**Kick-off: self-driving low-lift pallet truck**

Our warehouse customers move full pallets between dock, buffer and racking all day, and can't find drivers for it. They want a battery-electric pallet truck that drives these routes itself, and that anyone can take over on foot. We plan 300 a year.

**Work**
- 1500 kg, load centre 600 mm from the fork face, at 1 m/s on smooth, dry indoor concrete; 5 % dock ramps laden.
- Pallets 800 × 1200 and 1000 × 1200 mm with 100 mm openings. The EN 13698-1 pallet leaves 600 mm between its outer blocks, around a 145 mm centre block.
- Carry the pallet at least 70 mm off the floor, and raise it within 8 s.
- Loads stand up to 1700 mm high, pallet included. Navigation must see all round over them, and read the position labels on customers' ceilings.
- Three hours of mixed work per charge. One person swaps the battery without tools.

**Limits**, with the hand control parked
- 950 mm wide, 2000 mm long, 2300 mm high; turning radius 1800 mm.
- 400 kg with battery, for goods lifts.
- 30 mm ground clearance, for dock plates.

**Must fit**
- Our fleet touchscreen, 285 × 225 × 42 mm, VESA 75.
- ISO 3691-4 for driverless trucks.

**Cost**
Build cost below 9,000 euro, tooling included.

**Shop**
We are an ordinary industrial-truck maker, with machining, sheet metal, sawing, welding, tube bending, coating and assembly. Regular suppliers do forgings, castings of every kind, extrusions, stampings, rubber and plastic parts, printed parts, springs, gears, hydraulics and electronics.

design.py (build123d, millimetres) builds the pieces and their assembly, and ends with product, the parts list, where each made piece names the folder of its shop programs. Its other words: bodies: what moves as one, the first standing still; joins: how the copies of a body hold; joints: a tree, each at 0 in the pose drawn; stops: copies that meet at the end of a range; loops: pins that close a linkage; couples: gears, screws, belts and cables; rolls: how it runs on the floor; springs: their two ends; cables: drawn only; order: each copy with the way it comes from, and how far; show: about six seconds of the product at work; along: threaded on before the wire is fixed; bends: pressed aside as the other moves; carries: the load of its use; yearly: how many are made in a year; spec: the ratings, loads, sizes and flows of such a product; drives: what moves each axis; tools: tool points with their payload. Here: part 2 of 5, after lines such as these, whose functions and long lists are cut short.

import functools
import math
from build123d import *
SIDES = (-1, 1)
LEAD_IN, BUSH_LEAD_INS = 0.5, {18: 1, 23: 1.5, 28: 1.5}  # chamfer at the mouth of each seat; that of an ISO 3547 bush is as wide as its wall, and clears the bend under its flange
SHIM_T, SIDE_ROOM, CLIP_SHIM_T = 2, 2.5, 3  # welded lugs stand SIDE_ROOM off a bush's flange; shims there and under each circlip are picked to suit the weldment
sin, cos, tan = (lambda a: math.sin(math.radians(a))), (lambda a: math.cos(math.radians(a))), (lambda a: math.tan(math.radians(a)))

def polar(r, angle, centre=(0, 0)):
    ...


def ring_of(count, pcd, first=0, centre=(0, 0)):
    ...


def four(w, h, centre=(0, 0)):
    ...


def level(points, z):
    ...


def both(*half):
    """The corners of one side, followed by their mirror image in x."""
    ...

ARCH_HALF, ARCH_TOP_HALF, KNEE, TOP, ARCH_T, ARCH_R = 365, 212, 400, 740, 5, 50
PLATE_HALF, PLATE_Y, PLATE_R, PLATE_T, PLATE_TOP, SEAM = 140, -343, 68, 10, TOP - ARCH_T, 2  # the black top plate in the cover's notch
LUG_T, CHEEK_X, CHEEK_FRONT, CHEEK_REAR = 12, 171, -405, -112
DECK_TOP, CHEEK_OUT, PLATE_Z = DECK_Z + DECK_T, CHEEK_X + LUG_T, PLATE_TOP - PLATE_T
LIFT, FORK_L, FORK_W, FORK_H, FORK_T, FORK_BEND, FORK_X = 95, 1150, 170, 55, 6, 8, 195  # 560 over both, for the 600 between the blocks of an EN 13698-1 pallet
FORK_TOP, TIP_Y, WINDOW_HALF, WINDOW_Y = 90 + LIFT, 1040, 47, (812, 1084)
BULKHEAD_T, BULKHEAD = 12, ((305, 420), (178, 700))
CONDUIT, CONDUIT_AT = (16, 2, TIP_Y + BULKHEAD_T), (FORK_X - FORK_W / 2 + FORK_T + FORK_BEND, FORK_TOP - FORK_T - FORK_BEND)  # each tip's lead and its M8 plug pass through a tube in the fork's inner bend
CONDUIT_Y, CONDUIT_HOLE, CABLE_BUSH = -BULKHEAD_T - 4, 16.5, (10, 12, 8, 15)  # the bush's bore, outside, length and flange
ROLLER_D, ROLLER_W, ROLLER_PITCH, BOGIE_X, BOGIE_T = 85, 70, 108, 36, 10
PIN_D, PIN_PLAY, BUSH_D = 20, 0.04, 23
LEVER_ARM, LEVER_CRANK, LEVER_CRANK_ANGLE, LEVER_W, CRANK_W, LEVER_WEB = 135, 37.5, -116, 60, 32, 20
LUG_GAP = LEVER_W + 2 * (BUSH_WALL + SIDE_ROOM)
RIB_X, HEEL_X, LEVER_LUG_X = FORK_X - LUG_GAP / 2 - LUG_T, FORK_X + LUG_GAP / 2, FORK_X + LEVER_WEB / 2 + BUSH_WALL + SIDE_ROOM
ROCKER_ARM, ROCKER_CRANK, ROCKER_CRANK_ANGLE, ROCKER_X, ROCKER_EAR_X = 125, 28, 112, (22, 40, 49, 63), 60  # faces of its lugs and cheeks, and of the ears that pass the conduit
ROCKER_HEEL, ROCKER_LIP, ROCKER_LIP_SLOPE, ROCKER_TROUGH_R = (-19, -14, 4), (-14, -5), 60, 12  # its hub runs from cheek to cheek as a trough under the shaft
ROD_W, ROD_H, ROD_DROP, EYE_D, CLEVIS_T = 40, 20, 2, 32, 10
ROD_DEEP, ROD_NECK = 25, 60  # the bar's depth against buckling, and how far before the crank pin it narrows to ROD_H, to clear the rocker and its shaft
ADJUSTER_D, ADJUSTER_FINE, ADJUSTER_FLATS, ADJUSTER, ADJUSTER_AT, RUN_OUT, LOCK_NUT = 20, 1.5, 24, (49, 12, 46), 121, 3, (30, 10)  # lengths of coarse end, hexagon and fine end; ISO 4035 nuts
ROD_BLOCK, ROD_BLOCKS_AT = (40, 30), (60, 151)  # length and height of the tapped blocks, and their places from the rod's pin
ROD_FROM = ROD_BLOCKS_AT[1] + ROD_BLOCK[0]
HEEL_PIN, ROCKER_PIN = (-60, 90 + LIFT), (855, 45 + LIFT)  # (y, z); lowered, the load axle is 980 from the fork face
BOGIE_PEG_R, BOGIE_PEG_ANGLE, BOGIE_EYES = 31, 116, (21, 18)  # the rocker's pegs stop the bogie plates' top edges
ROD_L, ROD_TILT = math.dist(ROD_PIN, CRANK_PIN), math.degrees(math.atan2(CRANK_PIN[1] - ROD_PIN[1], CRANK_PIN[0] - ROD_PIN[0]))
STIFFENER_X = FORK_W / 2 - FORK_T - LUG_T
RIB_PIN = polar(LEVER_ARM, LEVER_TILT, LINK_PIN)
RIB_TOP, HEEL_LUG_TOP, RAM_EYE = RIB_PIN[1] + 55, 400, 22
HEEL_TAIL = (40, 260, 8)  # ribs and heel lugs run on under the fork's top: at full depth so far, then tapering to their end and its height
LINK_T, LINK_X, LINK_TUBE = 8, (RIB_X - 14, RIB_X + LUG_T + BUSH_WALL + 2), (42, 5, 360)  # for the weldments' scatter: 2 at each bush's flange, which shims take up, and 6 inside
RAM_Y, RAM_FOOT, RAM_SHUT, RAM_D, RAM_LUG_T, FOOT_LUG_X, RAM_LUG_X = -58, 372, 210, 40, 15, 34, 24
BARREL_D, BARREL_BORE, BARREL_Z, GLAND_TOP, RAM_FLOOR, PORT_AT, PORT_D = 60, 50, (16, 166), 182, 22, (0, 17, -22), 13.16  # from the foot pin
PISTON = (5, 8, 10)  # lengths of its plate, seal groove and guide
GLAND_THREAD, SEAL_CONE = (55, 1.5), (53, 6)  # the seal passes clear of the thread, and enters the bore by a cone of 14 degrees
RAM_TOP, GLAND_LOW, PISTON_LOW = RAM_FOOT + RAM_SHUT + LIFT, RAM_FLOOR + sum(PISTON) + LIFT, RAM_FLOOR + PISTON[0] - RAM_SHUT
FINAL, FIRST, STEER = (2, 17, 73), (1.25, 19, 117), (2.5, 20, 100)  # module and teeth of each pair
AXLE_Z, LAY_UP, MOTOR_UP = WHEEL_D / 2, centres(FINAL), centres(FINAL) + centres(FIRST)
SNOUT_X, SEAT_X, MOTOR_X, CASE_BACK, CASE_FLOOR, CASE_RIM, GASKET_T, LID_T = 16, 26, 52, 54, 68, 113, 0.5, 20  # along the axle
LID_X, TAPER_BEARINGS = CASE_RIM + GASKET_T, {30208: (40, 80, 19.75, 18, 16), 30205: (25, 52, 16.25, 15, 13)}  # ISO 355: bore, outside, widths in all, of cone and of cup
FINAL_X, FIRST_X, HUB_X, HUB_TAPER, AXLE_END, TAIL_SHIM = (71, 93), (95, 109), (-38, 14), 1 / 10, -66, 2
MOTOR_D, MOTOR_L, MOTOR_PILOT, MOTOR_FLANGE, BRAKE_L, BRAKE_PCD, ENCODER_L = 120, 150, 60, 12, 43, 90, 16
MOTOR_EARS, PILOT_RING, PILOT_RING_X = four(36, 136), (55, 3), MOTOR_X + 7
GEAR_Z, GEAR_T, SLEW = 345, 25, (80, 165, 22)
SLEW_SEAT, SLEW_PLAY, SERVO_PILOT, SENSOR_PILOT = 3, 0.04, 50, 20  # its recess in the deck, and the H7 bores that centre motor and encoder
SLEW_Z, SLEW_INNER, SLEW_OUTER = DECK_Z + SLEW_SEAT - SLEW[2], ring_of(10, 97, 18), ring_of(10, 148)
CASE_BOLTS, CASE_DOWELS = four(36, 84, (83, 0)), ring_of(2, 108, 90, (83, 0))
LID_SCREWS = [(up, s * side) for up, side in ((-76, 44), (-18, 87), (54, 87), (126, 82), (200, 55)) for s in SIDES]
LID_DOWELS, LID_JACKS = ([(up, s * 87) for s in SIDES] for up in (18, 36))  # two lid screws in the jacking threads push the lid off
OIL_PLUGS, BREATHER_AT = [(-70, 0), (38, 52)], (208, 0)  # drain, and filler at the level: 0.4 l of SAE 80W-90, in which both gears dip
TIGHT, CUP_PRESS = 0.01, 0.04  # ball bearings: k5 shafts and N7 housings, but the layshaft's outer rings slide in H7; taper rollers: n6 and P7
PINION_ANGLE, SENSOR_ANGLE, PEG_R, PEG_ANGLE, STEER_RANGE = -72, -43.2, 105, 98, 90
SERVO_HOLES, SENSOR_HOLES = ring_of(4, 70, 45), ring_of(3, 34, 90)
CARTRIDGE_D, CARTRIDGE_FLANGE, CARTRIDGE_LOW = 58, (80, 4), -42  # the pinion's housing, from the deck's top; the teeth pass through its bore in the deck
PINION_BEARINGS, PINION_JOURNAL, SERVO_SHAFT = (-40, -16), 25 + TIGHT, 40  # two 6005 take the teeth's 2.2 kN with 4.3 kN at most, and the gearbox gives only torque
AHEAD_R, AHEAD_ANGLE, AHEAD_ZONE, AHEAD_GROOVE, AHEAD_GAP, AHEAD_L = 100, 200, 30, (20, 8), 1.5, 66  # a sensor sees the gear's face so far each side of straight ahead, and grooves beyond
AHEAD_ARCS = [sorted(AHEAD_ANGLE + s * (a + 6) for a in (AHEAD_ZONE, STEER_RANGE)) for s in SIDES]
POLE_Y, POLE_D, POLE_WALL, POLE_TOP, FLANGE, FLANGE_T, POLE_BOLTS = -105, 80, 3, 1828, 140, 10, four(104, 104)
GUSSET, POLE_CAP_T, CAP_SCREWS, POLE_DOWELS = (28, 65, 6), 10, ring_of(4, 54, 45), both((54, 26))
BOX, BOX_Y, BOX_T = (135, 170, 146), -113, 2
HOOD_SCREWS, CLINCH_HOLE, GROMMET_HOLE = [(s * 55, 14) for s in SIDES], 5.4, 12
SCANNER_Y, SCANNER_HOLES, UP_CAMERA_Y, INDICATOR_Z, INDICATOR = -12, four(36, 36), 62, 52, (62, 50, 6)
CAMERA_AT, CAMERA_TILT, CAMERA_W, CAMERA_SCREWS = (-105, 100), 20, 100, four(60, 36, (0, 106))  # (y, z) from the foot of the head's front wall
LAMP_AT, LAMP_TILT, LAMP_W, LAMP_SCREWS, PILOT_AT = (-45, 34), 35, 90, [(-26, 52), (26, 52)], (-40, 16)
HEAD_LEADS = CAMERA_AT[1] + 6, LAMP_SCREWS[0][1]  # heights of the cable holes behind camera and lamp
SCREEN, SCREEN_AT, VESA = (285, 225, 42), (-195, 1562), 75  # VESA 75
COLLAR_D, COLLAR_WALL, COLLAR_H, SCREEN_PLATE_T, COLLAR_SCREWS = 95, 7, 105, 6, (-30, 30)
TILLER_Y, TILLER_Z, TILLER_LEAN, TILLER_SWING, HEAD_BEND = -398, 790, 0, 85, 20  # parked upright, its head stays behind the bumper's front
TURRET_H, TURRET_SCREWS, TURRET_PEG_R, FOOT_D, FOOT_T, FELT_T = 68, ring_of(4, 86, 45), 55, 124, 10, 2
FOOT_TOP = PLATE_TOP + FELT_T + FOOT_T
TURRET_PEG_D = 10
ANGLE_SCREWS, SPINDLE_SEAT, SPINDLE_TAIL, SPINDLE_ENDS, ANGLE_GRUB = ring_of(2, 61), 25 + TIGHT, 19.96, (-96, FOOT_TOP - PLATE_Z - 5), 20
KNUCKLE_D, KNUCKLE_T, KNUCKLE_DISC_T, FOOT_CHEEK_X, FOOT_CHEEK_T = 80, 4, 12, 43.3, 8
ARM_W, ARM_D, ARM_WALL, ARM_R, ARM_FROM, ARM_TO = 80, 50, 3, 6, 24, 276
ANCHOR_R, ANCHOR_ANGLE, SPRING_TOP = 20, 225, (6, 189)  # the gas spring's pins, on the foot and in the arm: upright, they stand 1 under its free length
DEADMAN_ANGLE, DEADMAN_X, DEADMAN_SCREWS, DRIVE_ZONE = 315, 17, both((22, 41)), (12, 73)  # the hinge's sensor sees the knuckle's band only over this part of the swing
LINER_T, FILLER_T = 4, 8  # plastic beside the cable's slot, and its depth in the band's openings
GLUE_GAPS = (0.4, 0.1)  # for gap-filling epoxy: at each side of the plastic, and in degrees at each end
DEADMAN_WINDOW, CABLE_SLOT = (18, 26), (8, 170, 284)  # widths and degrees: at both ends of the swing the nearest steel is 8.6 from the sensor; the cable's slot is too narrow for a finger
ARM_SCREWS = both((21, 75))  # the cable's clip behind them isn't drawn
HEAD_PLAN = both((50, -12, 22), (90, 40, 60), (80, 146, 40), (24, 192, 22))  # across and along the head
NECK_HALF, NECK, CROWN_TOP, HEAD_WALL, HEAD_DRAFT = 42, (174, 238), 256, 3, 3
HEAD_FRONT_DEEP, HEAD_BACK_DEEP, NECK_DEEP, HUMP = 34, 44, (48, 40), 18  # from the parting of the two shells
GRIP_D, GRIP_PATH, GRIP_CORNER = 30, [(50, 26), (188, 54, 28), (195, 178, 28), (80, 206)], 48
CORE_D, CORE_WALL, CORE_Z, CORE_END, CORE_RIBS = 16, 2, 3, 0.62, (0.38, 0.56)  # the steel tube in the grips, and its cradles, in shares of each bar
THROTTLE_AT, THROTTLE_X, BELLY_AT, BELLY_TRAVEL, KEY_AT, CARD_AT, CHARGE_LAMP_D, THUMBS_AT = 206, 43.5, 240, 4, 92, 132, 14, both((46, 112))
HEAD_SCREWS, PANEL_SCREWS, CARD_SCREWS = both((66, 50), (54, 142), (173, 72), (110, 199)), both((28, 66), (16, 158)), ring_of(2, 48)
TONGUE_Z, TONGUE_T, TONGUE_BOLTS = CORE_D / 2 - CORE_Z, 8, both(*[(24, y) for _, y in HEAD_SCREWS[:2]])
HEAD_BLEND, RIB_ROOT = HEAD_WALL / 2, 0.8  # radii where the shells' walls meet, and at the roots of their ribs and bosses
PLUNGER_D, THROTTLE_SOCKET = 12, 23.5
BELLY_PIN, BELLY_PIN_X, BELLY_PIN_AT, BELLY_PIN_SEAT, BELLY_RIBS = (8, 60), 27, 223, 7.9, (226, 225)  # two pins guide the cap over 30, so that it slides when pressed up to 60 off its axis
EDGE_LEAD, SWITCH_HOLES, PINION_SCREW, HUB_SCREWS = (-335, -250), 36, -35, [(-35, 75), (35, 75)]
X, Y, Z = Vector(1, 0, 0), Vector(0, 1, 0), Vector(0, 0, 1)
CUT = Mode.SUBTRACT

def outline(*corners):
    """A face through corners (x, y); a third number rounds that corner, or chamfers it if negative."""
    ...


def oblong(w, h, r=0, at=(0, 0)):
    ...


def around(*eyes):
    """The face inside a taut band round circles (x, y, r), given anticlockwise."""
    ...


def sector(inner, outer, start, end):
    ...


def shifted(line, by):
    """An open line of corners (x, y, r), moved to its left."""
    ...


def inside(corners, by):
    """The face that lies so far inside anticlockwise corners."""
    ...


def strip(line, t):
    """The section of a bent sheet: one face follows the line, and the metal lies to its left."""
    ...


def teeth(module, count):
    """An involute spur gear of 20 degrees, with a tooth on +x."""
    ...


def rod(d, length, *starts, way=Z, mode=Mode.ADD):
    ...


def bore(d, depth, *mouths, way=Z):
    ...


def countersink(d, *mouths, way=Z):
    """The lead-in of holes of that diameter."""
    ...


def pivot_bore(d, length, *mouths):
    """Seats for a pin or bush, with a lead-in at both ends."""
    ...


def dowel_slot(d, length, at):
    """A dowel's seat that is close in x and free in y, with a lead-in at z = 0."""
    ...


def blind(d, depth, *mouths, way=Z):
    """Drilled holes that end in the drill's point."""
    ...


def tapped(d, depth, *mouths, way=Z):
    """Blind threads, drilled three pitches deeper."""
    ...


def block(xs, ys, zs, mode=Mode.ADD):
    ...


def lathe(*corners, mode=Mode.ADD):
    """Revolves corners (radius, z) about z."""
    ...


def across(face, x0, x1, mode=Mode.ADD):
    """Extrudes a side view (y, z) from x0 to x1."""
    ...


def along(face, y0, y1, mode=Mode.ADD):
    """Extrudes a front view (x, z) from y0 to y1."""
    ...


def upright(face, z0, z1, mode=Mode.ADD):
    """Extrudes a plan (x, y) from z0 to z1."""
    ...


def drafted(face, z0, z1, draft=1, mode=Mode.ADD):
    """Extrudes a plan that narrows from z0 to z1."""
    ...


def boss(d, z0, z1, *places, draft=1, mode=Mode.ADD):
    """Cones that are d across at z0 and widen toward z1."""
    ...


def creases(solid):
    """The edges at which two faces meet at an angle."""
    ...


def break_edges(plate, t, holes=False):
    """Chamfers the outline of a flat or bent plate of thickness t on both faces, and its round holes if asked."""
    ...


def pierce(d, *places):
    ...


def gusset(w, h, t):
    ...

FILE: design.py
def make_fork_stiffener():
    y, z = ROCKER_PIN[0], ROCKER_PIN[1] - FORK_TOP
    low, high = 4 - FORK_H, -FORK_T - CONDUIT[0] - 1
    with BuildPart() as p:
        extrude(outline((0, low), (y - 60, low, 30), (y - 16, z - 18, 20), (y + 16, z - 18, 20), (y + 60, low, 30), (TIP_Y - 4, low), (TIP_Y - 4, high), (0, high)), LUG_T)
        break_edges(p.part, LUG_T)
        pivot_bore(PIN_D, LUG_T, (y, z))
        bore(5, 12, (y, z - 18, LUG_T / 2), way=Y)
    return p.part


def make_fork_conduit():
    return tube(*CONDUIT)


def heel_eye():
    """The tail that carries the fork's moment through the bulkhead's notch in unbroken plate, the bay for the rod's pin, and the eye."""
    (y, z), (full, end, tip), under, low = HEEL_PIN, HEEL_TAIL, FORK_TOP - FORK_T, FORK_TOP - FORK_H + 2
    return (-BULKHEAD_T, under), (end, under), (end, under - tip), (full, low, 100), (y + 22, low, 12), (y + 14, z - 21, 14), (y - 22, z - 21, 21), (y - 22, z + 14, 30)


def make_rib():
    y, z = RIB_PIN
    with BuildPart() as p:
        extrude(outline(*heel_eye(), (-56, 290, 60), (-56, z - 70, 60), (y - 24, z - 14, 30), (y - 24, z + 18, 22), (-22, RIB_TOP), (-BULKHEAD_T, RIB_TOP)), LUG_T)
        break_edges(p.part, LUG_T)
        pivot_bore(PIN_D, LUG_T, HEEL_PIN)
        pivot_bore(BUSH_D, LUG_T, RIB_PIN)
    return p.part


def make_heel_lug():
    with BuildPart() as p:
        extrude(outline(*heel_eye(), (-22, HEEL_LUG_TOP), (-BULKHEAD_T, HEEL_LUG_TOP)), LUG_T)
        break_edges(p.part, LUG_T)
        pivot_bore(PIN_D, LUG_T, HEEL_PIN)
    return p.part


def make_ram_lug():
    back = -BULKHEAD_T - RAM_Y
    with BuildPart() as p:
        extrude(outline((back, RAM_EYE), (-RAM_EYE, RAM_EYE, 18), (-RAM_EYE, -RAM_EYE, 20), (28, -RAM_EYE, 6), (back - 10, -140), (back, -140)), RAM_LUG_T)
        pivot_bore(BUSH_D, RAM_LUG_T)
    return p.part


# ---------------------------------------------------------------- lift linkage
LEVER_HOLES = (0, 0), (-LEVER_ARM, 0), polar(LEVER_CRANK, LEVER_CRANK_ANGLE)
LEVER_WIDTHS = LEVER_W, LEVER_WEB, CRANK_W
ROCKER_HOLES = (0, 0), (ROCKER_ARM, 0), polar(ROCKER_CRANK, ROCKER_CRANK_ANGLE)
ROCKER_PEG = polar(BOGIE_PEG_R, BOGIE_PEG_ANGLE, ROCKER_HOLES[1])


def lever_casting():
    heel, chassis, crank = LEVER_HOLES
    with BuildPart() as p:
        extrude(around((*heel, 23), (*chassis, 21), (-12, -12, 23)), LEVER_WEB / 2, both=True)
        extrude(around((*heel, 23), (*crank, 19)), CRANK_W / 2, both=True)
        rod(36, LEVER_W, (*heel, -LEVER_W / 2))
        fillet([e for e in p.edges().filter_by(GeomType.CIRCLE) if abs(e.radius - 18) < 0.01 and abs(e.center().Z) < LEVER_W / 2 - 1], 2)
    return p.part


def make_lift_lever():
    with BuildPart() as p:
        add(lever_casting())
        for at, wide in zip(LEVER_HOLES, LEVER_WIDTHS):
            pivot_bore(BUSH_D, wide, (*at, -wide / 2))
    return p.part


def rocker_bay():
    """The room between the crank lugs for the shaft and the rod; the trough's lip slopes clear of the raised fork's rod at its longest setting."""
    half, top, back = ROCKER_X[0], 60, polar(40, 180 + ROCKER_LIP_SLOPE, ROCKER_LIP)
    with BuildPart() as p:
        extrude(outline(back, (*ROCKER_LIP, 4), (0, ROCKER_LIP[1]), (0, top), (back[0], top)), half, both=True)
        extrude(around((0, 0, ROCKER_TROUGH_R), (0, top - ROCKER_TROUGH_R, ROCKER_TROUGH_R)), half, both=True)
        fillet(p.faces().filter_by(Plane.XY).edges(), 3)
    return p.part


def rocker_casting():
    (pivot, bogie, crank), (a, b, c, d) = ROCKER_HOLES, ROCKER_X
    with BuildPart() as p:
        upright(around((*pivot, 18), (7, 0, 18)), -c, c)
        upright(around((*pivot, 18), (*crank, 16), ROCKER_HEEL), -b, b)
        add(rocker_bay(), mode=CUT)
        for s in SIDES:
            upright(around((*pivot, 18), (40, 0, 21), (*bogie, 18), (40, 0, 21)), *sorted((s * c, s * d)))
            upright(around((*bogie, 17), (*ROCKER_PEG, 9), (bogie[0] - 28, 0, 14)), *sorted((s * c, s * ROCKER_EAR_X)))
    return p.part


def make_rocker():
    (pivot, bogie, crank), (a, b, c, d) = ROCKER_HOLES, ROCKER_X
    with BuildPart() as p:
        add(rocker_casting())
        pivot_bore(BUSH_D, 2 * d, (*pivot, -d))
        pivot_bore(PIN_D, 2 * d, (*bogie, -d))
        bore(PIN_D, 2 * b, (*crank, -b))
        bore(8, 2 * d, (*ROCKER_PEG, -d))
        bore(5, 60, (bogie[0], -20, (c + d) / 2), way=Y)
        bore(5, 44, (crank[0] - 22, crank[1], (a + b) / 2), way=X)
    return p.part


def make_push_rod():
    top, end, step = ROD_H / 2 - ROD_DROP, ROD_L - EYE_D / 2, ROD_L - ROD_NECK
    with BuildPart() as p:
        upright(outline((ROD_FROM, top - ROD_DEEP), (step, top - ROD_DEEP), (step + ROD_DEEP - ROD_H, top - ROD_H), (end, top - ROD_H), (end, top), (ROD_FROM, top)), -ROD_W / 2, ROD_W / 2)
    return p.part


def rod_block():
    long, high = ROD_BLOCK
    with BuildPart() as p:
        extrude(oblong(high, ROD_W), long)
        bore(ADJUSTER_D, long)
    return p.part


def make_clevis_block():
    """Tapped M20."""
    return rod_block()


def make_rod_block():
    """Tapped M20 x 1.5."""
    return rod_block()


def make_adjusting_screw():
    (coarse, head, fine), r = ADJUSTER, ADJUSTER_D / 2
    with BuildPart() as p:
        lathe((0, -coarse), (r, -coarse, -2), (r, head + fine, -1.5), (0, head + fine))
        extrude(hexagon(ADJUSTER_FLATS), head)
    return p.part


def sleeve(outer, inner, length, edge=0.5):
    mouth = BUSH_LEAD_INS.get(inner, edge)
    with BuildPart() as p:
        lathe((inner / 2, 0, -mouth), (outer / 2, 0, -edge), (outer / 2, length, -edge), (inner / 2, length, -mouth))
    return p.part


def make_rod_eye():
    return sleeve(EYE_D, BUSH_D, ROD_W)


def make_clevis_plate():
    end = ROD_BLOCKS_AT[0] + ROD_BLOCK[0] - 5
    with BuildPart() as p:
        extrude(outline((-17, -17, 16), (30, -17, 30), (ROD_BLOCKS_AT[0], -12, 30), (end, -12), (end, 5), (19, 5, 10), (10, 17, 14), (-17, 17, 16)), CLEVIS_T)
        pivot_bore(PIN_D, CLEVIS_T)
    return p.part


def make_bogie_plate():
    middle, end = BOGIE_EYES
    with BuildPart() as p:
        extrude(around((-ROLLER_PITCH / 2, 0, end), (0, 0, middle), (ROLLER_PITCH / 2, 0, end), (0, 0, middle)), BOGIE_T)
        pivot_bore(BUSH_D, BOGIE_T)
        pivot_bore(PIN_D, BOGIE_T, *ring_of(2, ROLLER_PITCH))
    return p.part


def make_roller_axle():
    end, shoulder, r = BOGIE_X + BOGIE_T, ROLLER_W / 2 - 14, (PIN_D + TIGHT) / 2  # 6204 seats
    with BuildPart() as p:
        lathe((0, -end), (r, -end, -1), (r, -shoulder), (12.5, -shoulder), (12.5, shoulder), (r, shoulder), (r, end, -1), (0, end))
    return p.part


def make_link_plate():
    with BuildPart() as p:
        extrude(around((0, 0, 19), (LEVER_ARM / 2, 0, 29), (LEVER_ARM, 0, 19), (LEVER_ARM / 2, 0, 29)), LINK_T)
        pivot_bore(PIN_D, LINK_T, (0, 0), (LEVER_ARM, 0))
        bore(LINK_TUBE[0] + 0.3, LINK_T, (LEVER_ARM / 2, 0))
    return p.part


def tube(d, wall, length):
    with BuildPart() as p:
        rod(d, length)
        bore(d - 2 * wall, length)
    return p.part


def make_link_tube():
    return tube(*LINK_TUBE)


CIRCLIPS = {16: (15.2, 1), 20: (19, 1.2), 25: (23.9, 1.2)}  # DIN 471: groove and thickness
GRIPS = {"Lever pin": LUG_GAP + 2 * LUG_T, "Chassis pin": LEVER_LUG_X + LUG_T - CHEEK_X, "Rod pin": ROD_W + 2 * CLEVIS_T, "Link pin": LINK_X[1] + LINK_T - LINK_X[0], "Foot pin": 2 * (FOOT_LUG_X + RAM_LUG_T),
         "Ram pin": 2 * (RAM_LUG_X + RAM_LUG_T), "Tiller pin": 2 * (FOOT_CHEEK_X + FOOT_CHEEK_T)}
END_PLAY, PIN_SEAT, PIN_PRESS = 0.3, 6, 0.03


def headed_pin(name, d=PIN_D, seat=PIN_SEAT):
    """The head bears on z = 0, a press seat under it keeps the pin from turning, and a circlip over shims holds the far end."""
    (groove, t), r, at = CIRCLIPS[d], (d - PIN_PLAY) / 2, GRIPS[name] + CLIP_SHIM_T + END_PLAY
    neck = [((d + PIN_PRESS) / 2, 0), ((d + PIN_PRESS) / 2, seat), (r - 0.3, seat), (r - 0.3, seat + 2), (r, seat + 2)] if seat else [(r, 0)]
    with BuildPart() as p:
        lathe((0, -4), (d / 2 + 3.5, -4, -1), (d / 2 + 3.5, 0), *neck, (r, at), (groove / 2, at), (groove / 2, at + t + 0.1), (r, at + t + 0.1), (r, at + 5, -1), (0, at + 5))
    return p.part


def make_lever_pin():
    return headed_pin("Lever pin")


def make_chassis_pin():
    return headed_pin("Chassis pin")


def make_rod_pin():
    return headed_pin("Rod pin")


def make_link_pin():
    return headed_pin("Link pin")


def make_foot_pin():
    return headed_pin("Foot pin", seat=0)


def make_ram_pin():
    return headed_pin("Ram pin", seat=0)


def make_tiller_pin():
    return headed_pin("Tiller pin", 16)


def seated_pin(length, seat, nose, d=8):
    """A flush pin of the gas spring, with a press seat at z = 0; nose gives the depth and length of its taper."""
    r, tight = (d - PIN_PLAY / 2) / 2, (d + PIN_PRESS) / 2
    with BuildPart() as p:
        lathe((0, 0), (tight, 0, -0.3), (tight, seat), (r - 0.3, seat), (r - 0.3, seat + 2), (r, seat + 2), (r, length - nose[1]), (r - nose[0], length), (0, length))
    return p.part


def make_anchor_pin():
    """Its nose finds the eye of the free gas spring, and draws it into line."""
    return seated_pin(GRIPS["Tiller pin"], 5, (2, 3))


def make_arm_pin():
    return seated_pin(ARM_W, ARM_WALL, (LEAD_IN, LEAD_IN))


def flush_pin(half, cross, hole=5):
    """A plain shaft that a spring pin or a screw locks."""
    r = (PIN_D - PIN_PLAY) / 2
    with BuildPart() as p:
        lathe((0, -half), (r, -half, -1), (r, half, -1), (0, half))
        bore(hole, PIN_D, (0, -PIN_D / 2, cross), way=Y)
    return p.part


def make_rocker_shaft():
    return flush_pin(STIFFENER_X + LUG_T, STIFFENER_X + LUG_T / 2, 5.2)


def make_crank_pin():
    return flush_pin(ROCKER_X[1], sum(ROCKER_X[:2]) / 2)


def make_bogie_pin():
    return flush_pin(ROCKER_X[3], sum(ROCKER_X[2:]) / 2)


# ---------------------------------------------------------------- lift cylinder, from its foot pin
def make_cylinder_base():
    spigot = BARREL_BORE / 2 - 0.1
    with BuildPart() as p:
        lathe((0, PORT_AT[2]), (BARREL_D / 2, PORT_AT[2], -1), (BARREL_D / 2, BARREL_Z[0], -1), (spigot, BARREL_Z[0]), (spigot, RAM_FLOOR, -0.5), (21, RAM_FLOOR), (21, RAM_FLOOR - 4), (0, RAM_FLOOR - 4))
        bore(PIN_D, BARREL_D, (-BARREL_D / 2, 0, 0), way=X)
        bore(PORT_D, 12, PORT_AT)  # G1/4
        blind(11.8, 14.5, PORT_AT)
        bore(6, RAM_FLOOR - PORT_AT[2], PORT_AT)
    return p.part


def make_cylinder_tube():
    (low, high), r, (mouth, cone) = BARREL_Z, GLAND_THREAD[0] / 2, SEAL_CONE
    with BuildPart() as p:  # thread, relief, cone and bore
        lathe((BARREL_BORE / 2, low), (BARREL_D / 2, low, -1), (BARREL_D / 2, high, -0.5), (r, high), (r, high - 15), (r + 0.2, high - 15), (r + 0.2, high - 19), (mouth / 2, high - 19), (BARREL_BORE / 2, high - 19 - cone))
        bore(2.5, BARREL_D, (0, 0, high - 17), way=Y)  # vents the room over the piston; it opens in the relief, which the seal doesn't touch
    return p.part


def make_gland():
    r, crest, seat, top = RAM_D / 2, GLAND_THREAD[0] / 2, BARREL_Z[1], GLAND_TOP
    with BuildPart() as p:  # wiper 40 x 48 x 4 at the mouth
        lathe((r, GLAND_LOW, -0.5), (24.6, GLAND_LOW, -0.5), (24.6, seat - 15), (crest, seat - 15), (crest, seat - 4), (crest - 1.2, seat - 4), (crest - 1.2, seat),
              (BARREL_D / 2, seat), (BARREL_D / 2, top, -1), (r + 4, top, -0.5), (r + 4, top - 4), (r, top - 4))
        for s in SIDES:  # for a hook spanner
            blind(5, 4, (s * BARREL_D / 2, 0, (seat + top) / 2), way=-s * X)
    return p.part


def make_piston_rod():
    r, head, low = RAM_D / 2 - 0.03, BARREL_BORE / 2 - 0.04, PISTON_LOW
    _, seal, guide = PISTON
    with BuildPart() as p:  # the piston is turned on the rod; its seal 40 x 50 x 7 goes on from below
        lathe((0, low), (RAM_D / 2, low, -0.5), (RAM_D / 2, low + seal), (head, low + seal), (head, low + seal + guide, -0.5), (r, low + seal + guide), (r, 20, -2), (0, 20))
        bore(PIN_D, RAM_D, (-RAM_D / 2, 0, 0), way=X)
        tapped(6, 13, (0, 0, low))
    return p.part


def make_piston_plate():
    return tube(BARREL_BORE - 3, (BARREL_BORE - 3 - 6.6) / 2, PISTON[0])


# ---------------------------------------------------------------- drive unit: z along the axle, x up
CASE_TOP, SNOUT_CORE = GEAR_Z - AXLE_Z, 54
TAIL_X = CASE_RIM + TAPER_BEARINGS[30205][2]
# diameter, height and floor: the way in, seat and relief of the 30208, the seal; the 6202 and its relief; the motor
CASE_BORES = [(82, 0, SEAT_X + 20), (80 - CUP_PRESS, 0, SEAT_X), (70, 0, SEAT_X - 2), (62, 0, SNOUT_X), (35 + TIGHT, LAY_UP, CASE_FLOOR - 11), (27, LAY_UP, CASE_FLOOR - 12), (MOTOR_PILOT, MOTOR_UP, MOTOR_X)]
CASE_MOUTHS = [(80 - CUP_PRESS, 0, SEAT_X + 20), (35 + TIGHT, LAY_UP, CASE_FLOOR)], [CASE_BORES[3], CASE_BORES[-1]]  # lead-ins toward the lid, and toward the wheel
LID_BORES = [(52 - CUP_PRESS, 0, TAIL_X - LID_X), (35 + TIGHT, LAY_UP, 10.7), (45, 0, 17), (27, LAY_UP, 12)]  # 30205, 6202 and their reliefs: diameter, height, depth
MOTOR_SCREWS = [(MOTOR_UP + up, side) for up, side in MOTOR_EARS]


def case_outline(inset=0, stock=0):
    side = [(CASE_TOP + stock, 72, 8), (130, 95, 60), (-87, 95, 60)]
    return inside([*side, *((u, -v, r) for u, v, r in reversed(side))], inset)


def case_room(z):
    grow = (z - CASE_FLOOR) * tan(1.6)
    return around((0, 0, 78 + grow), (LAY_UP, 0, 78 + grow), (MOTOR_UP, 0, 47 + grow), (LAY_UP, 0, 78 + grow))


def case_core(stock=0):
    with BuildPart() as p:
        drafted(case_room(CASE_RIM + stock), CASE_RIM + stock, CASE_FLOOR, 1.6)
        fillet(p.faces().sort_by(Axis.Z)[0].edges(), 3)
        lathe((0, SNOUT_X - stock), (SNOUT_CORE / 2, SNOUT_X - stock), (SNOUT_CORE / 2 + 1, SEAT_X + 4, 3), (36, SEAT_X + 4, 3), (37, CASE_FLOOR), (0, CASE_FLOOR))
    return p.part


def motor_flange(r):
    a, b, c, d = ((*ear, 8) for ear in MOTOR_EARS)
    return around((0, 0, r), d, b, (0, 0, r), a, c)

def case_casting(stock=0):
    """The gear case before it is bored; stock lies on the rim, the top, the snout and the motor's pad."""
    with BuildPart() as p:
        drafted(case_outline(-stock * tan(1.2), 4), CASE_RIM + stock, CASE_BACK, 1.2)
        lathe((0, SNOUT_X - stock), (52 - (CASE_BACK - SNOUT_X + stock) * tan(6), SNOUT_X - stock), (52, CASE_BACK, 5), (58, CASE_BACK), (0, CASE_BACK + 1))
        add(case_core(stock), mode=CUT)
        drafted(Pos(MOTOR_UP, 0) * motor_flange(54), CASE_BACK, MOTOR_X - stock, 10)
        boss(46 - 2 * stock * tan(10), MOTOR_X - stock, CASE_BACK, (LAY_UP, 0), draft=10)
        back = p.faces().filter_by(Plane.XY).filter_by_position(Axis.Z, CASE_BACK - 0.1, CASE_BACK + 0.1).sort_by(SortBy.AREA)[-1]
        fillet(back.inner_wires().sort_by(Axis.X)[-2:].edges(), 2)
        if not stock:
            block((CASE_TOP, CASE_TOP + 10), (-100, 100), (0, CASE_RIM), CUT)
    return p.part


def make_gear_case():
    top = lambda places: [(CASE_TOP, y, x) for x, y in places]
    with BuildPart() as p:
        add(case_casting())
        for d, up, floor in CASE_BORES:
            bore(d, CASE_FLOOR - floor, (up, 0, floor))
        for mouths, way in zip(CASE_MOUTHS, (-Z, Z)):
            for d, up, z in mouths:
                countersink(d, (up, 0, z), way=way)
        tapped(6, 15, *level(MOTOR_SCREWS, MOTOR_X))
        tapped(6, 13, *level(LID_SCREWS, CASE_RIM), way=-Z)
        bore(6, CASE_RIM, *LID_DOWELS)
        countersink(6, *level(LID_DOWELS, CASE_RIM), way=-Z)
        tapped(10, 20, *top(CASE_BOLTS), way=-X)
        bore(10, 12, *top(CASE_DOWELS), way=-X)
        bore(9.8, 12.6, *top(CASE_DOWELS), way=-X)
        countersink(10, *top(CASE_DOWELS), way=-X)
    return p.part


def make_lid_gasket():
    """Oil-proof gasket paper."""
    with BuildPart() as p:
        extrude(case_outline(0, -1), GASKET_T)
        extrude(case_room(CASE_RIM), GASKET_T, mode=CUT)
        bore(6.6, GASKET_T, *LID_SCREWS, *LID_DOWELS)
    return p.part


def make_gear_lid():
    with BuildPart() as p:
        extrude(case_outline(0, -1), LID_T)
        break_edges(p.part, LID_T)
        for d, up, depth in LID_BORES:
            bore(d, depth, (up, 0))
        for d, up, _ in LID_BORES[:2]:
            countersink(d, (up, 0))
        bore(6.6, LID_T, *LID_SCREWS)
        bore(6, LID_T, LID_DOWELS[0], *LID_JACKS)
        countersink(6, LID_DOWELS[0])
        dowel_slot(6, LID_T, LID_DOWELS[1])
        bore(16, LID_T, *OIL_PLUGS, BREATHER_AT)
    return p.part


KEYS = {"Wheel key": (10, 8, 36, 38, 5, sum(HUB_X) / 2), "Final key": (10, 8, 20, 35, 5, 82), "Lay key": (6, 6, 14, 20, 3.5, 103), "Pinion key": (5, 5, 25, 16, 3, -21),
        "Brake key": (5, 5, 16, 14, 3, MOTOR_X - MOTOR_L - 10)}  # DIN 6885: width, height, length, shaft, depth, place


def key_shape(name, mode=Mode.ADD):
    w, h, long, shaft, deep, at = KEYS[name]
    across(around((0, at - (long - w) / 2, w / 2), (0, at + (long - w) / 2, w / 2)), shaft / 2 - deep, shaft / 2 - deep + h, mode)


def keyway_top(name):
    _, h, _, shaft, deep, _ = KEYS[name]
    return shaft / 2 - deep + h + 0.3


def hub_keyway(name):
    block((0, keyway_top(name)), (-KEYS[name][0] / 2, KEYS[name][0] / 2), (-200, 200), CUT)


AXLE_SEATS, LAY_SEATS, PINION_SHANK = (40.03, 35.03, 25.02), (15.01, 20.03), 14.03  # ground diameters


def on_taper(z):
    """A corner on the wheel's seat. The nut's 50 kN make it grip with 600 N m; the key only backs it up."""
    return (AXLE_SEATS[0] - (HUB_X[1] - z) * HUB_TAPER) / 2, z


def make_wheel_axle():
    hub, gear, collar, (big, seat, tail) = HUB_X, FINAL_X, SEAT_X + TAPER_BEARINGS[30208][2], (d / 2 for d in AXLE_SEATS)
    with BuildPart() as p:  # M20 x 1.5, the wheel's taper, seal and 30208, collar, gear seat, shim and 30205
        lathe((0, AXLE_END), (10, AXLE_END, -1.5), (10, hub[0] - 1), (8.8, hub[0] - 1), (8.8, hub[0] + 2), on_taper(hub[0] + 2), on_taper(hub[1]), (big, collar), (24, collar), (24, gear[0]),
              (seat, gear[0]), (seat, gear[1], -0.5), (14.5, gear[1]), (14.5, CASE_RIM - TAIL_SHIM), (tail, CASE_RIM - TAIL_SHIM), (tail, CASE_RIM + 15, -1), (0, CASE_RIM + 15))
        key_shape("Wheel key", CUT)
        key_shape("Final key", CUT)
    return p.part


def keyed_gear(module, count, span, key):
    r = KEYS[key][3] / 2
    with BuildPart() as p:
        upright(teeth(module, count), *span)
        lathe((0, span[0]), (r + 0.5, span[0]), (r, span[0] + 0.5), (r, span[1] - 0.5), (r + 0.5, span[1]), (0, span[1]), mode=CUT)
        hub_keyway(key)
    return p.part


def make_final_gear():
    return keyed_gear(FINAL[0], FINAL[2], FINAL_X, "Final key")


def make_first_gear():
    return keyed_gear(FIRST[0], FIRST[2], FIRST_X, "Lay key")


def make_layshaft():
    end, seat = (d / 2 for d in LAY_SEATS)
    with BuildPart() as p:  # a 6202 at each end
        lathe((0, CASE_FLOOR - 11), (end, CASE_FLOOR - 11, -0.5), (end, CASE_FLOOR), (10, CASE_FLOOR), (10, FIRST_X[0]), (seat, FIRST_X[0]), (seat, CASE_RIM, -0.5), (end, CASE_RIM), (end, CASE_RIM + 11, -0.5), (0, CASE_RIM + 11))
        upright(teeth(*FINAL[:2]), FINAL_X[0] - 1, FIRST_X[0])
        key_shape("Lay key", CUT)
    return p.part


def make_motor_pinion():
    with BuildPart() as p:  # its shank is pressed into the motor's hollow shaft
        lathe((0, 62), (PINION_SHANK / 2, 62, -1), (PINION_SHANK / 2, FIRST_X[0] - 2), (0, FIRST_X[0] - 2))
        upright(teeth(*FIRST[:2]), FIRST_X[0] - 2, FIRST_X[1] + 1)
    return p.part


def make_steering_gear():
    hub = SLEW_Z - GEAR_Z
    with BuildPart() as p:
        extrude(teeth(STEER[0], STEER[2]), GEAR_T)
        lathe((0, GEAR_T), (57, GEAR_T), (57, hub, -0.5), (SLEW[0] / 2 - 0.03, hub), (SLEW[0] / 2 - 0.03, hub + 4, -1), (0, hub + 4))
        bore(66, hub + 4)
        bore(5, hub, *SLEW_INNER)
        bore(11, GEAR_T, *CASE_BOLTS)
        bore(17, 11, *level(CASE_BOLTS, GEAR_T - 11))
        pivot_bore(10, GEAR_T, CASE_DOWELS[0])
        dowel_slot(10, GEAR_T, CASE_DOWELS[1])
        bore(12, GEAR_T, (0, PEG_R))
        with BuildSketch(Plane.XY.offset(GEAR_T)):
            for start, end in AHEAD_ARCS:
                SlotArc(Edge.make_three_point_arc(*[polar(AHEAD_R, a) for a in (start, (start + end) / 2, end)]), AHEAD_GROOVE[0])
        extrude(amount=-AHEAD_GROOVE[1], mode=CUT)
    return p.part


PINION_TEETH = GEAR_Z + 1 - DECK_TOP, GEAR_Z + 1 + GEAR_T - DECK_TOP  # for both pinions z = 0 is the deck's top


def make_steering_pinion():
    (groove, t), seat, top, clip = CIRCLIPS[25], PINION_JOURNAL / 2, PINION_TEETH[1], PINION_BEARINGS[1] + BEARINGS[6005][2]
    with BuildPart() as p:  # its hollow journal takes the gearbox's keyed shaft
        upright(teeth(*STEER[:2]), *PINION_TEETH)
        lathe((0, top), (15, top), (15, PINION_BEARINGS[0]), (seat, PINION_BEARINGS[0]), (seat, clip), (groove / 2, clip), (groove / 2, clip + t + 0.1), (seat, clip + t + 0.1), (seat, -0.5, -0.5), (0, -0.5))
        bore(KEYS["Pinion key"][3], 100, way=-Z)
        hub_keyway("Pinion key")
    return p.part


def make_pinion_housing():
    (flange, t), r, (_, outer, wide, _), (low, high) = CARTRIDGE_FLANGE, CARTRIDGE_D / 2 - 0.01, BEARINGS[6005], PINION_BEARINGS
    tight, seat = (outer - TIGHT) / 2, (outer + TIGHT) / 2
    with BuildPart() as p:  # the lower bearing is pressed in and the upper one slides; the motor's screws clamp the flange to the deck
        lathe((tight, CARTRIDGE_LOW, -0.5), (r, CARTRIDGE_LOW, -1), (r, 0), (flange / 2, 0), (flange / 2, t, -0.5), (SERVO_PILOT / 2, t, -0.5), (SERVO_PILOT / 2, -1), (seat, -1, -0.5),
              (seat, high), (21.5, high), (21.5, low + wide), (tight, low + wide))
        bore(5.5, t, *SERVO_HOLES)
    return p.part


def make_sensor_pinion():
    top = PINION_TEETH[1]
    with BuildPart() as p:
        upright(teeth(*STEER[:2]), *PINION_TEETH)
        lathe((0, top), (14, top), (14, -27, -0.5), (0, -27))
        bore(10, 100, way=-Z)
        bore(5, 14, (0, 0, PINION_SCREW), way=-X)
    return p.part


# ---------------------------------------------------------------- pole, head and screen
def make_pole_flange():
    with BuildPart() as p:
        extrude(oblong(FLANGE, FLANGE, 14), FLANGE_T)
        bore(50, FLANGE_T)
        bore(11, FLANGE_T, *POLE_BOLTS)
        bore(8, FLANGE_T, *POLE_DOWELS)
    return p.part


def make_pole():
    foot = TOP + FLANGE_T
    with BuildPart() as p:
        add(tube(POLE_D, POLE_WALL, POLE_TOP - foot))
        bore(GROMMET_HOLE, POLE_D, (0, 0, SCREEN_AT[1] - foot), way=-X)
        bore(5, POLE_D, *[(0, 0, SCREEN_AT[1] + z - foot) for z in COLLAR_SCREWS], way=X)  # seats for the points of the collar's screws
    return p.part


def make_pole_gusset():
    return gusset(*GUSSET)


def make_pole_cap():
    with BuildPart() as p:
        rod(POLE_D - 2 * POLE_WALL - 0.3, POLE_CAP_T)
        bore(16, POLE_CAP_T)
        bore(6, POLE_CAP_T, *CAP_SCREWS)
    return p.part


def make_screen_collar():
    with BuildPart() as p:
        add(tube(COLLAR_D, COLLAR_WALL, COLLAR_H))
        bore(16, COLLAR_D, (0, 0, COLLAR_H / 2), way=-X)
        bore(6, COLLAR_D, *[(0, 0, COLLAR_H / 2 + z) for z in COLLAR_SCREWS], way=X)
    return p.part


def make_screen_plate():
    pole = POLE_Y - SCREEN_AT[0]
    with BuildPart() as p:
        extrude(outline((-50, -50, 8), (pole + 30, -50, 8), (pole + 30, 50, 8), (-50, 50, 8)), SCREEN_PLATE_T)
        bore(5, SCREEN_PLATE_T, *four(VESA, VESA))
        bore(16, SCREEN_PLATE_T, (pole, 0))
    return p.part


def make_head_tray():
    (w, d, h), t = BOX, BOX_T
    half, lip, pole = w / 2 - t, 68, POLE_Y - BOX_Y
    with BuildPart() as p:
        across(strip(both((-d / 2, h - t - 0.3), (-d / 2, 0, 2 * t)), t), 2 * t - half, half - 2 * t)
        for s in SIDES:
            along(outline(*both((half - 0.3, 3 * t), (half - 0.3, h - t - 0.3, t))), s * d / 2, s * (d / 2 - t))
        along(strip(both((-half, 22), (-half, 0, 2 * t)), t), -lip, lip)
        for x, y in four(2 * (half - 2 * t), 2 * lip + t):  # bend reliefs
            block((x - t, x + t), (y - t / 2, y + t / 2), (0, t), CUT)
        bore(28, t, (0, pole))
        bore(6.6, t, *[(x, pole + y) for x, y in CAP_SCREWS])
        bore(CLINCH_HOLE, w, *[(-w / 2, y, z) for y, z in HOOD_SCREWS], way=X)
        for size, places in ((CLINCH_HOLE, CAMERA_SCREWS + LAMP_SCREWS), (GROMMET_HOLE, [(0, z) for z in HEAD_LEADS]), (12.2, [PILOT_AT])):
            bore(size, t, *[(x, -d / 2, z) for x, z in places], way=Y)
        bore(4.5, t, *[(x, d / 2, z) for x, z in HUB_SCREWS], way=-Y)
    return p.part


def make_head_hood():
    (w, d, h), t = BOX, BOX_T
    with BuildPart() as p:
        along(strip(both((w / 2, 0), (w / 2, h, 2 * t)), t), -d / 2, d / 2)
        bore(4.5, w, *[(-w / 2, y, z) for y, z in HOOD_SCREWS], way=X)
        bore(22.3, w, (-w / 2, 0, INDICATOR_Z), way=X)
        pierce(22.3, (0, UP_CAMERA_Y, h))
        pierce(16, (0, SCANNER_Y, h))
        pierce(4.5, *[(x, SCANNER_Y + y, h) for x, y in SCANNER_HOLES])
    return p.part


def bracket(width, side, pivot, screws, lead):
    """A U of sheet on the head's front wall, whose arms have the given side view."""
    half = width / 2 + BOX_T
    with BuildPart() as p:
        upright(strip(both((half, -140), (half, 0, 2 * BOX_T)), BOX_T), 0, BOX[2])
        across(side, -half, half, Mode.INTERSECT)
        bore(5.5, 2 * half, (-half, *pivot), way=X)
        bore(4.5, BOX_T, *[(x, 0, z) for x, z in screws], way=-Y)
        bore(GROMMET_HOLE, BOX_T, (0, 0, lead), way=-Y)
    return p.part


def make_tiller_sensor_hub():
    with BuildPart() as p:
        lathe((10, 0), (15, 0), (15, 12), (12.9, 12), (12.9, 15.1), (15, 15.1), (15, ANGLE_GRUB + 4), (10, ANGLE_GRUB + 4))
        bore(4, 15, (0, 0, ANGLE_GRUB), way=Y)
    return p.part


def make_grommet():
    grip, r = 2 * BOX_T, GROMMET_HOLE / 2
    with BuildPart() as p:
        lathe((2.5, -2), (7.5, -2, 0.9), (7.5, 0), (r, 0), (r, grip), (7.5, grip), (7.5, grip + 2, 0.9), (2.5, grip + 2))
    return p.part


def make_cable_bush():
    inner, outer, long, flange = CABLE_BUSH
    with BuildPart() as p:
        lathe((inner / 2, -long), (outer / 2, -long, -0.3), (outer / 2, 0), (flange / 2, 0), (flange / 2, 1.5), (inner / 2, 1.5, 1.4))
    return p.part


def make_camera_bracket():
    y, z = CAMERA_AT
    return bracket(CAMERA_W, outline((0, 72), (0, 138), (-20, 138), (y - 9, z + 18, 8), (y - 9, z - 16, 8), (-55, z - 16, 20), (-20, 72)), CAMERA_AT, CAMERA_SCREWS, HEAD_LEADS[0])


def make_lamp_bracket():
    y, z = LAMP_AT
    return bracket(LAMP_W, outline((0, 38), (0, 66), (-16, 66), (y - 11, z + 10, 6), (y - 11, z - 11, 6), (y + 8, z - 11, 6), (-16, 38)), LAMP_AT, LAMP_SCREWS, HEAD_LEADS[1])


# ---------------------------------------------------------------- tiller
def make_turret_housing():
    seat = (52 - TIGHT) / 2
    with BuildPart() as p:  # two 6205 in one bore; z = 0 bears under the top plate
        lathe((23, -TURRET_H), (35, -TURRET_H, -0.5), (35, -8), (50, -8, -0.5), (50, 0, -0.5), (seat, 0, -0.5), (seat, 4 - TURRET_H), (23, 4 - TURRET_H))
        bore(6.6, 8, *TURRET_SCREWS, way=-Z)
        tapped(4, 9, *level(ANGLE_SCREWS, -TURRET_H))
    return p.part


def make_turret_spacer():
    return sleeve(51.8, 45, TURRET_H - 34)


def make_turret_spindle():
    (groove, t), clip, seat, tail, (low, high) = CIRCLIPS[25], 4 - TURRET_H, PLATE_T + FELT_T, SPINDLE_TAIL / 2, SPINDLE_ENDS
    with BuildPart() as p:
        lathe((6, low), (tail, low, -0.5), (tail, -TURRET_H - 1), (SPINDLE_SEAT / 2, -TURRET_H - 1, -0.5), (SPINDLE_SEAT / 2, clip - t - 0.1), (groove / 2, clip - t - 0.1), (groove / 2, clip), (SPINDLE_SEAT / 2, clip), (SPINDLE_SEAT / 2, 0), (16, 0), (16, seat),
              (11.9, seat), (11.9, high, -0.5), (6, high))
    return p.part


def make_tiller_foot():
    with BuildPart() as p:
        rod(FOOT_D + 4, FOOT_T)
        bore(24, FOOT_T)
        bore(TURRET_PEG_D, FOOT_T, (0, -TURRET_PEG_R))
        bore(4, FOOT_T, *DEADMAN_SCREWS)
    return p.part


def make_foot_cheek():
    with BuildPart() as p:
        rod(KNUCKLE_D - 8, FOOT_CHEEK_T)
        extrude(outline(*both((28, FOOT_TOP - TILLER_Z), (28, 0))), FOOT_CHEEK_T)
        pivot_bore(16, FOOT_CHEEK_T)
        pivot_bore(8, FOOT_CHEEK_T, polar(ANCHOR_R, ANCHOR_ANGLE))
    return p.part


def make_knuckle_disc():
    up = ANCHOR_ANGLE - TILLER_LEAN
    with BuildPart() as p:
        rod(KNUCKLE_D - 2 * KNUCKLE_T - 0.2, KNUCKLE_DISC_T)
        block((-40, 40), (ARM_FROM, 40), (0, KNUCKLE_DISC_T), CUT)
        pivot_bore(18, KNUCKLE_DISC_T)
        with BuildSketch():  # the anchor pin runs in this slot, whose ends stop the tiller
            SlotArc(Edge.make_three_point_arc(*[polar(ANCHOR_R, a) for a in (up - 0.7, up - TILLER_SWING / 2, up - TILLER_SWING + 0.7)]), 8.6)
        extrude(amount=KNUCKLE_DISC_T, mode=CUT)
    return p.part


def knuckle_arc(wide, start, end, t=KNUCKLE_T, beside=0, play=0, mode=Mode.ADD):
    """A part of the band between two angles, or of what fills its openings."""
    extrude(sector(KNUCKLE_D / 2 - t, KNUCKLE_D / 2 + (mode == CUT), start + play, end - play), wide / 2 - beside, both=True, mode=mode)


# width, start and end of the band's openings: the windows of the upper and the lower braking zone, and the cable's way over the whole swing
ZONE_EDGES, WINDOW_W = [DEADMAN_ANGLE - TILLER_LEAN - swing for swing in DRIVE_ZONE], 2 * DEADMAN_X + DEADMAN_WINDOW[0]
KNUCKLE_OPENINGS = [(WINDOW_W, ZONE_EDGES[0], ZONE_EDGES[0] + DEADMAN_WINDOW[1]), (WINDOW_W, ZONE_EDGES[1] - DEADMAN_WINDOW[1], ZONE_EDGES[1]), (CABLE_SLOT[0] + 2 * LINER_T, CABLE_SLOT[1] - 3, CABLE_SLOT[2] + 3)]


def make_knuckle_band():
    inner = KNUCKLE_D / 2 - KNUCKLE_T
    past = math.degrees(math.acos(ARM_D / 2 / inner))  # its ends meet the arm
    with BuildPart() as p:
        knuckle_arc(ARM_W, 180 - past, 360 + past)
        for opening in KNUCKLE_OPENINGS:
            knuckle_arc(*opening, FILLER_T, mode=CUT)
    return p.part


def make_knuckle_plug():
    """It keeps fingers and swarf out of the upper window."""
    with BuildPart() as p:
        knuckle_arc(*KNUCKLE_OPENINGS[0], FILLER_T, *GLUE_GAPS)
    return p.part


def make_knuckle_liner():
    """It fills the lower window, and keeps the cables off the steel."""
    with BuildPart() as p:
        for opening in KNUCKLE_OPENINGS[1:]:
            knuckle_arc(*opening, FILLER_T, *GLUE_GAPS)
        knuckle_arc(*CABLE_SLOT, FILLER_T + 1, mode=CUT)
    return p.part


def make_tiller_arm():
    with BuildPart() as p:
        upright(oblong(ARM_W, ARM_D, ARM_R), ARM_FROM, ARM_TO)
        upright(oblong(ARM_W - 2 * ARM_WALL, ARM_D - 2 * ARM_WALL, ARM_R - ARM_WALL), ARM_FROM, ARM_TO, CUT)
        bore(8, ARM_W, (-ARM_W / 2, *SPRING_TOP), way=X)
        bore(5, ARM_WALL, *[(x, -ARM_D / 2, z) for x, z in ARM_SCREWS], way=Y)
    return p.part


def make_handle_tongue():
    half = ARM_W / 2 - ARM_WALL - 0.1
    with BuildPart() as p:
        extrude(outline(*both((11, 120, 10), (11, -27), (half, -27, -4), (half, 154, 8))), TONGUE_T)  # the gas spring goes in between its legs
        bore(6, TONGUE_T, *TONGUE_BOLTS)
    return p.part


def on_grip(bar, share):
    a, b = (Vector(c[:2]) for c in GRIP_PATH[bar:bar + 2])
    return a + (b - a) * share, (b - a).normalized()


def core_line():
    return both(tuple(on_grip(2, CORE_END)[0])[:2], GRIP_PATH[2], GRIP_PATH[1], (*GRIP_PATH[0], GRIP_PATH[1][2]))


def make_grip_core():
    """One bent tube through both grips, welded across the tongue: it carries the hands' load, and the shells clamp on it."""
    line = core_line()
    with BuildPart() as p:
        with BuildLine() as path:
            FilletPolyline(*[c[:2] for c in line], radius=line[1][2])
        with BuildSketch(Plane(line[0], z_dir=on_grip(2, CORE_END)[1])):
            Circle(CORE_D / 2)
            Circle(CORE_D / 2 - CORE_WALL, mode=CUT)
        sweep(path=path.wire())
    return p.part


def cushion(plan, deep, edge, draft=HEAD_DRAFT):
    with BuildPart() as p:
        drafted(plan, 0, deep, draft)
        fillet(p.faces().sort_by(Axis.Z)[-1].edges(), edge)
    return p.part


def handle_body(back, inset=0):
    """One half of the tiller head, solid: x across, y along the head, z out of the parting."""
    outer, inner = (shifted(GRIP_PATH, s * GRIP_D / 2) for s in SIDES)
    inner[1] = (*inner[1][:2], GRIP_CORNER)  # room for a screw beside the core
    grip = [c if len(c) > 2 else (*c, 13) for c in (*outer, *reversed(inner))]
    with BuildPart() as p:
        add(cushion(inside(grip, inset), GRIP_D / 2 - inset, 11.5 - inset))
        mirror(about=Plane.YZ)
        for plan, deep, edge in ((HEAD_PLAN, HEAD_BACK_DEEP if back else HEAD_FRONT_DEEP, 16 if back else 10), (both((NECK_HALF, NECK[0], 13), (NECK_HALF, NECK[1], 13)), NECK_DEEP[back], 9),
                                 (both((NECK_HALF - 5, THROTTLE_AT, 12), (NECK_HALF - 5, CROWN_TOP, 12)), NECK_DEEP[back] - 6, 8)):
            add(cushion(inside(plan, inset), deep - inset, edge - inset))
        fillet([e for e in creases(p.part) if e.center().Z > 0.1], HEAD_BLEND + inset)
    return p.part


def core_cradle(back):
    """A rib across the grip, notched for the core."""
    r = CORE_D / 2
    with BuildPart() as p:
        drafted(oblong(GRIP_D - HEAD_WALL, 2), GRIP_D / 2, 0, 0.6)
        along(outline(*both((r + 0.3, 0), (r + 0.1, r + (-CORE_Z if back else CORE_Z), 4.5 if back else 7))), -2, 2, CUT)
    return p.part


def handle_room(back):
    """The room in one half, less its ribs and bosses."""
    cradle, hollow = core_cradle(back), handle_body(back, HEAD_WALL)
    wall = Shell(hollow.faces().sort_by(Axis.Z)[1:])
    with BuildPart() as p:
        add(hollow)
        for s in SIDES:  # cradles for the throttle sensor and the belly switch
            drafted(oblong(2.4, 80, 0, (s * 11, THROTTLE_AT + 17)), 46, 0, 0.6, CUT)
            drafted(oblong(56, 2.4, 0, (0, THROTTLE_AT + s * 11)), 46, 0, 0.6, CUT)
        drafted(oblong(42, 2.4, 0, (0, BELLY_AT)), 46, 0, 0.6, CUT)
        drafted(oblong(2 * BELLY_PIN_X + 13, 2.4, 0, (0, BELLY_RIBS[back])), 46, 0, 0.6, CUT)
        for at, way in (on_grip(bar, share) for bar in range(3) for share in CORE_RIBS):
            with Locations(*[Plane((s * at.X, at.Y, 0), x_dir=(s * way.Y, -way.X, 0)) for s in SIDES]):
                add(cradle, mode=CUT)
        drafted(oblong(44.8, 34.8, 0, (0, THROTTLE_AT)), 0, 17)
        drafted(oblong(30.6, 20.6, 0, (0, BELLY_AT)), 0, 11)
        boss(13.4 if back else 8.4, 0, 50, *HEAD_SCREWS, draft=0.6, mode=CUT)
        if back:
            boss(17, TONGUE_Z + TONGUE_T, 50, *TONGUE_BOLTS, mode=CUT)
            for x, y in HEAD_SCREWS[:2]:  # ribs from the tongue's bosses to those that join the halves
                drafted(oblong(2 * x, 2, 0, (0, y)), 46, 14, 0.6, CUT)
        else:
            boss(7.4, HEAD_FRONT_DEEP - 13, 50, *PANEL_SCREWS, mode=CUT)
        roots = [e for e in creases(p.part) if e.center().Z > 0.1 and wall.distance_to(e @ 0.5) < 0.01]
        fillet([e for e in roots if back or math.dist((abs(e.center().X), e.center().Y), HEAD_SCREWS[2]) > 6], RIB_ROOT)  # the bosses in the grips' corners stand too near the side wall for it
        if not back:
            for x, y in HEAD_SCREWS:
                boss(3.3, 0, (GRIP_D / 2 if abs(x) > 90 else HEAD_FRONT_DEEP) - HEAD_WALL, (x, y), draft=-0.6)
    return p.part


def handle_skin(back):
    """One half as the cavity forms it."""
    with BuildPart() as p:
        add(handle_body(back))
        if back:
            boss(9, HEAD_WALL, 50, *HEAD_SCREWS, draft=0.6, mode=CUT)
            boss(11.5, TONGUE_Z + TONGUE_T + 4, 50, *TONGUE_BOLTS, mode=CUT)
        else:
            boss(2.6, HEAD_FRONT_DEEP - 11, 50, *PANEL_SCREWS, draft=0.6, mode=CUT)
    return p.part


def handle_shell(back):
    with BuildPart() as p:
        add(handle_skin(back))
        add(handle_room(back), mode=CUT)
        drafted(oblong(ARM_W + 2, 20, 0, (0, -13.4)), 0, 24 if back else HEAD_FRONT_DEEP, mode=CUT)
        bore(11, 2 * NECK_HALF + 2, (-NECK_HALF - 1, THROTTLE_AT, 0), way=X)
        bore(13, 10, (0, CROWN_TOP + 1, 0), way=-Y)
        bore(BELLY_PIN[0] + 0.2, BELLY_PIN[1], *both((BELLY_PIN_X, BELLY_PIN_AT)), way=Y)
        if back:
            bore(4.6, HEAD_WALL, *HEAD_SCREWS)
            bore(6.6, 4, *level(TONGUE_BOLTS, TONGUE_Z + TONGUE_T))
            boss(16.6, HEAD_BACK_DEEP - 4, HEAD_BACK_DEEP, *THUMBS_AT, draft=-1, mode=CUT)
        else:
            drafted(oblong(64, 76, 6, (0, 113)), HEAD_FRONT_DEEP - 4, HEAD_FRONT_DEEP, mode=CUT)
            drafted(oblong(11, 4, 1, (0, 45)), HEAD_FRONT_DEEP, HEAD_FRONT_DEEP - 0.4, 10, mode=CUT)  # room for the panel's gate mark
    return p.part


def make_handle_front():
    return handle_shell(False)


def make_handle_back():
    return handle_shell(True)


def panel_body(inset=0):
    with BuildPart() as p:
        add(cushion(inside(both((58, 44, 20), (34, 172, 15)), inset), HUMP - inset, 6 - inset, 25))
        boss(7.4 + 1.4 * inset, HEAD_WALL - inset, HUMP, *PANEL_SCREWS, mode=CUT)
    return p.part


def make_tiller_panel():
    card = [(x, CARD_AT + y) for x, y in CARD_SCREWS]
    with BuildPart() as p:
        add(panel_body())
        add(panel_body(HEAD_WALL), mode=CUT)
        bore(4, HEAD_WALL, *PANEL_SCREWS)
        boss(22.5, HUMP - 4, HUMP, (0, KEY_AT), draft=-1, mode=CUT)
        boss(CHARGE_LAMP_D + 0.6, HUMP - 4, HUMP, (0, CARD_AT), draft=-1, mode=CUT)
        boss(7, 3, HUMP - 2, *card)
        boss(2.8, 3, HUMP - HEAD_WALL, *card, draft=-0.6, mode=CUT)
    return p.part


def belly_body(inset=0):
    (front, back), low, lean = NECK_DEEP, NECK[1] + BELLY_TRAVEL, 48 * tan(2)
    with BuildPart() as p:
        across(outline(*shifted([(back, low - 2), (back - lean, low + 46, 24), (lean - front, low + 46, 30), (-front, low - 2)], inset)), -50, 50)
        along(outline(*both((NECK_HALF - inset, low), (NECK_HALF - inset - lean, low + 48))), -60, 60, Mode.INTERSECT)
        fillet([e for e in p.edges() if abs(e.center().X) > 1 and e.center().Z > low + 1], 7 - inset)
    return p.part


def make_belly_button(stock=0):
    """Its bosses land on the crown before the switch bottoms."""
    low, pins = CROWN_TOP + BELLY_TRAVEL, both((BELLY_PIN_X, 0))
    with BuildPart() as p:
        for at in pins:
            drafted(oblong(2, 100, 0, at), low + 28, low, 0.6)
        add(belly_body(1), mode=Mode.INTERSECT)
        add(belly_body() - belly_body(2.5))
        boss(16, low, low + 26)
        blind(PLUNGER_D - stock, 8, (0, 0, low))
        boss(10.4, low + 8, low + 25.5, draft=-1, mode=CUT)
        boss(12, low, low + 26, *pins, draft=0.6)
        boss(7.4, low, low + 25.5, *pins, draft=-0.6, mode=CUT)
        if not stock:
            blind(BELLY_PIN_SEAT, BELLY_PIN_AT + BELLY_PIN[1] - low, *level(pins, low))
    return p.part


def throttle_body(inset=0):
    return cushion(around((0, 0, 27 - inset), (36, 0, 9 - inset)), 30 - inset, 6 - inset, 2)


def throttle_recess():
    with BuildPart() as p:
        boss(8.6, THROTTLE_SOCKET + HEAD_WALL, 31)
    return p.part


def make_throttle():
    with BuildPart() as p:
        add(throttle_body())
        add(throttle_body(2.5), mode=CUT)
        drafted(oblong(13, 13, 2), 28, 0, 0.6)
        drafted(oblong(8.6, 8.6, 0.8), 0, THROTTLE_SOCKET, 0.6, CUT)
        add(throttle_recess(), mode=CUT)
        bore(4.5, HEAD_WALL, (0, 0, THROTTLE_SOCKET))
    return p.part

# ---------------------------------------------------------------- standard parts
CAP_HEADS = {3: (5.5, 2.5), 4: (7, 3), 5: (8.5, 4), 6: (10, 5), 8: (13, 6), 10: (16, 8)}  # ISO 4762: head, key
BUTTON_HEADS = {4: (7.6, 2.2, 2.5), 5: (9.5, 2.75, 3), 6: (10.5, 3.3, 4)}  # ISO 7380: head, height, key
SPRING_PIN_WALLS = {5: 1, 8: 1.5, 10: 2, 12: 2.5}  # ISO 8752
BEARINGS = {6202: (15, 35, 11, 21.4), 6204: (20, 47, 14, 28.6), 6205: (25, 52, 15, 33.6), 6005: (25, 47, 12, 32)}  # ISO 15


def hexagon(flats):
    return outline(*ring_of(6, flats / cos(30)))
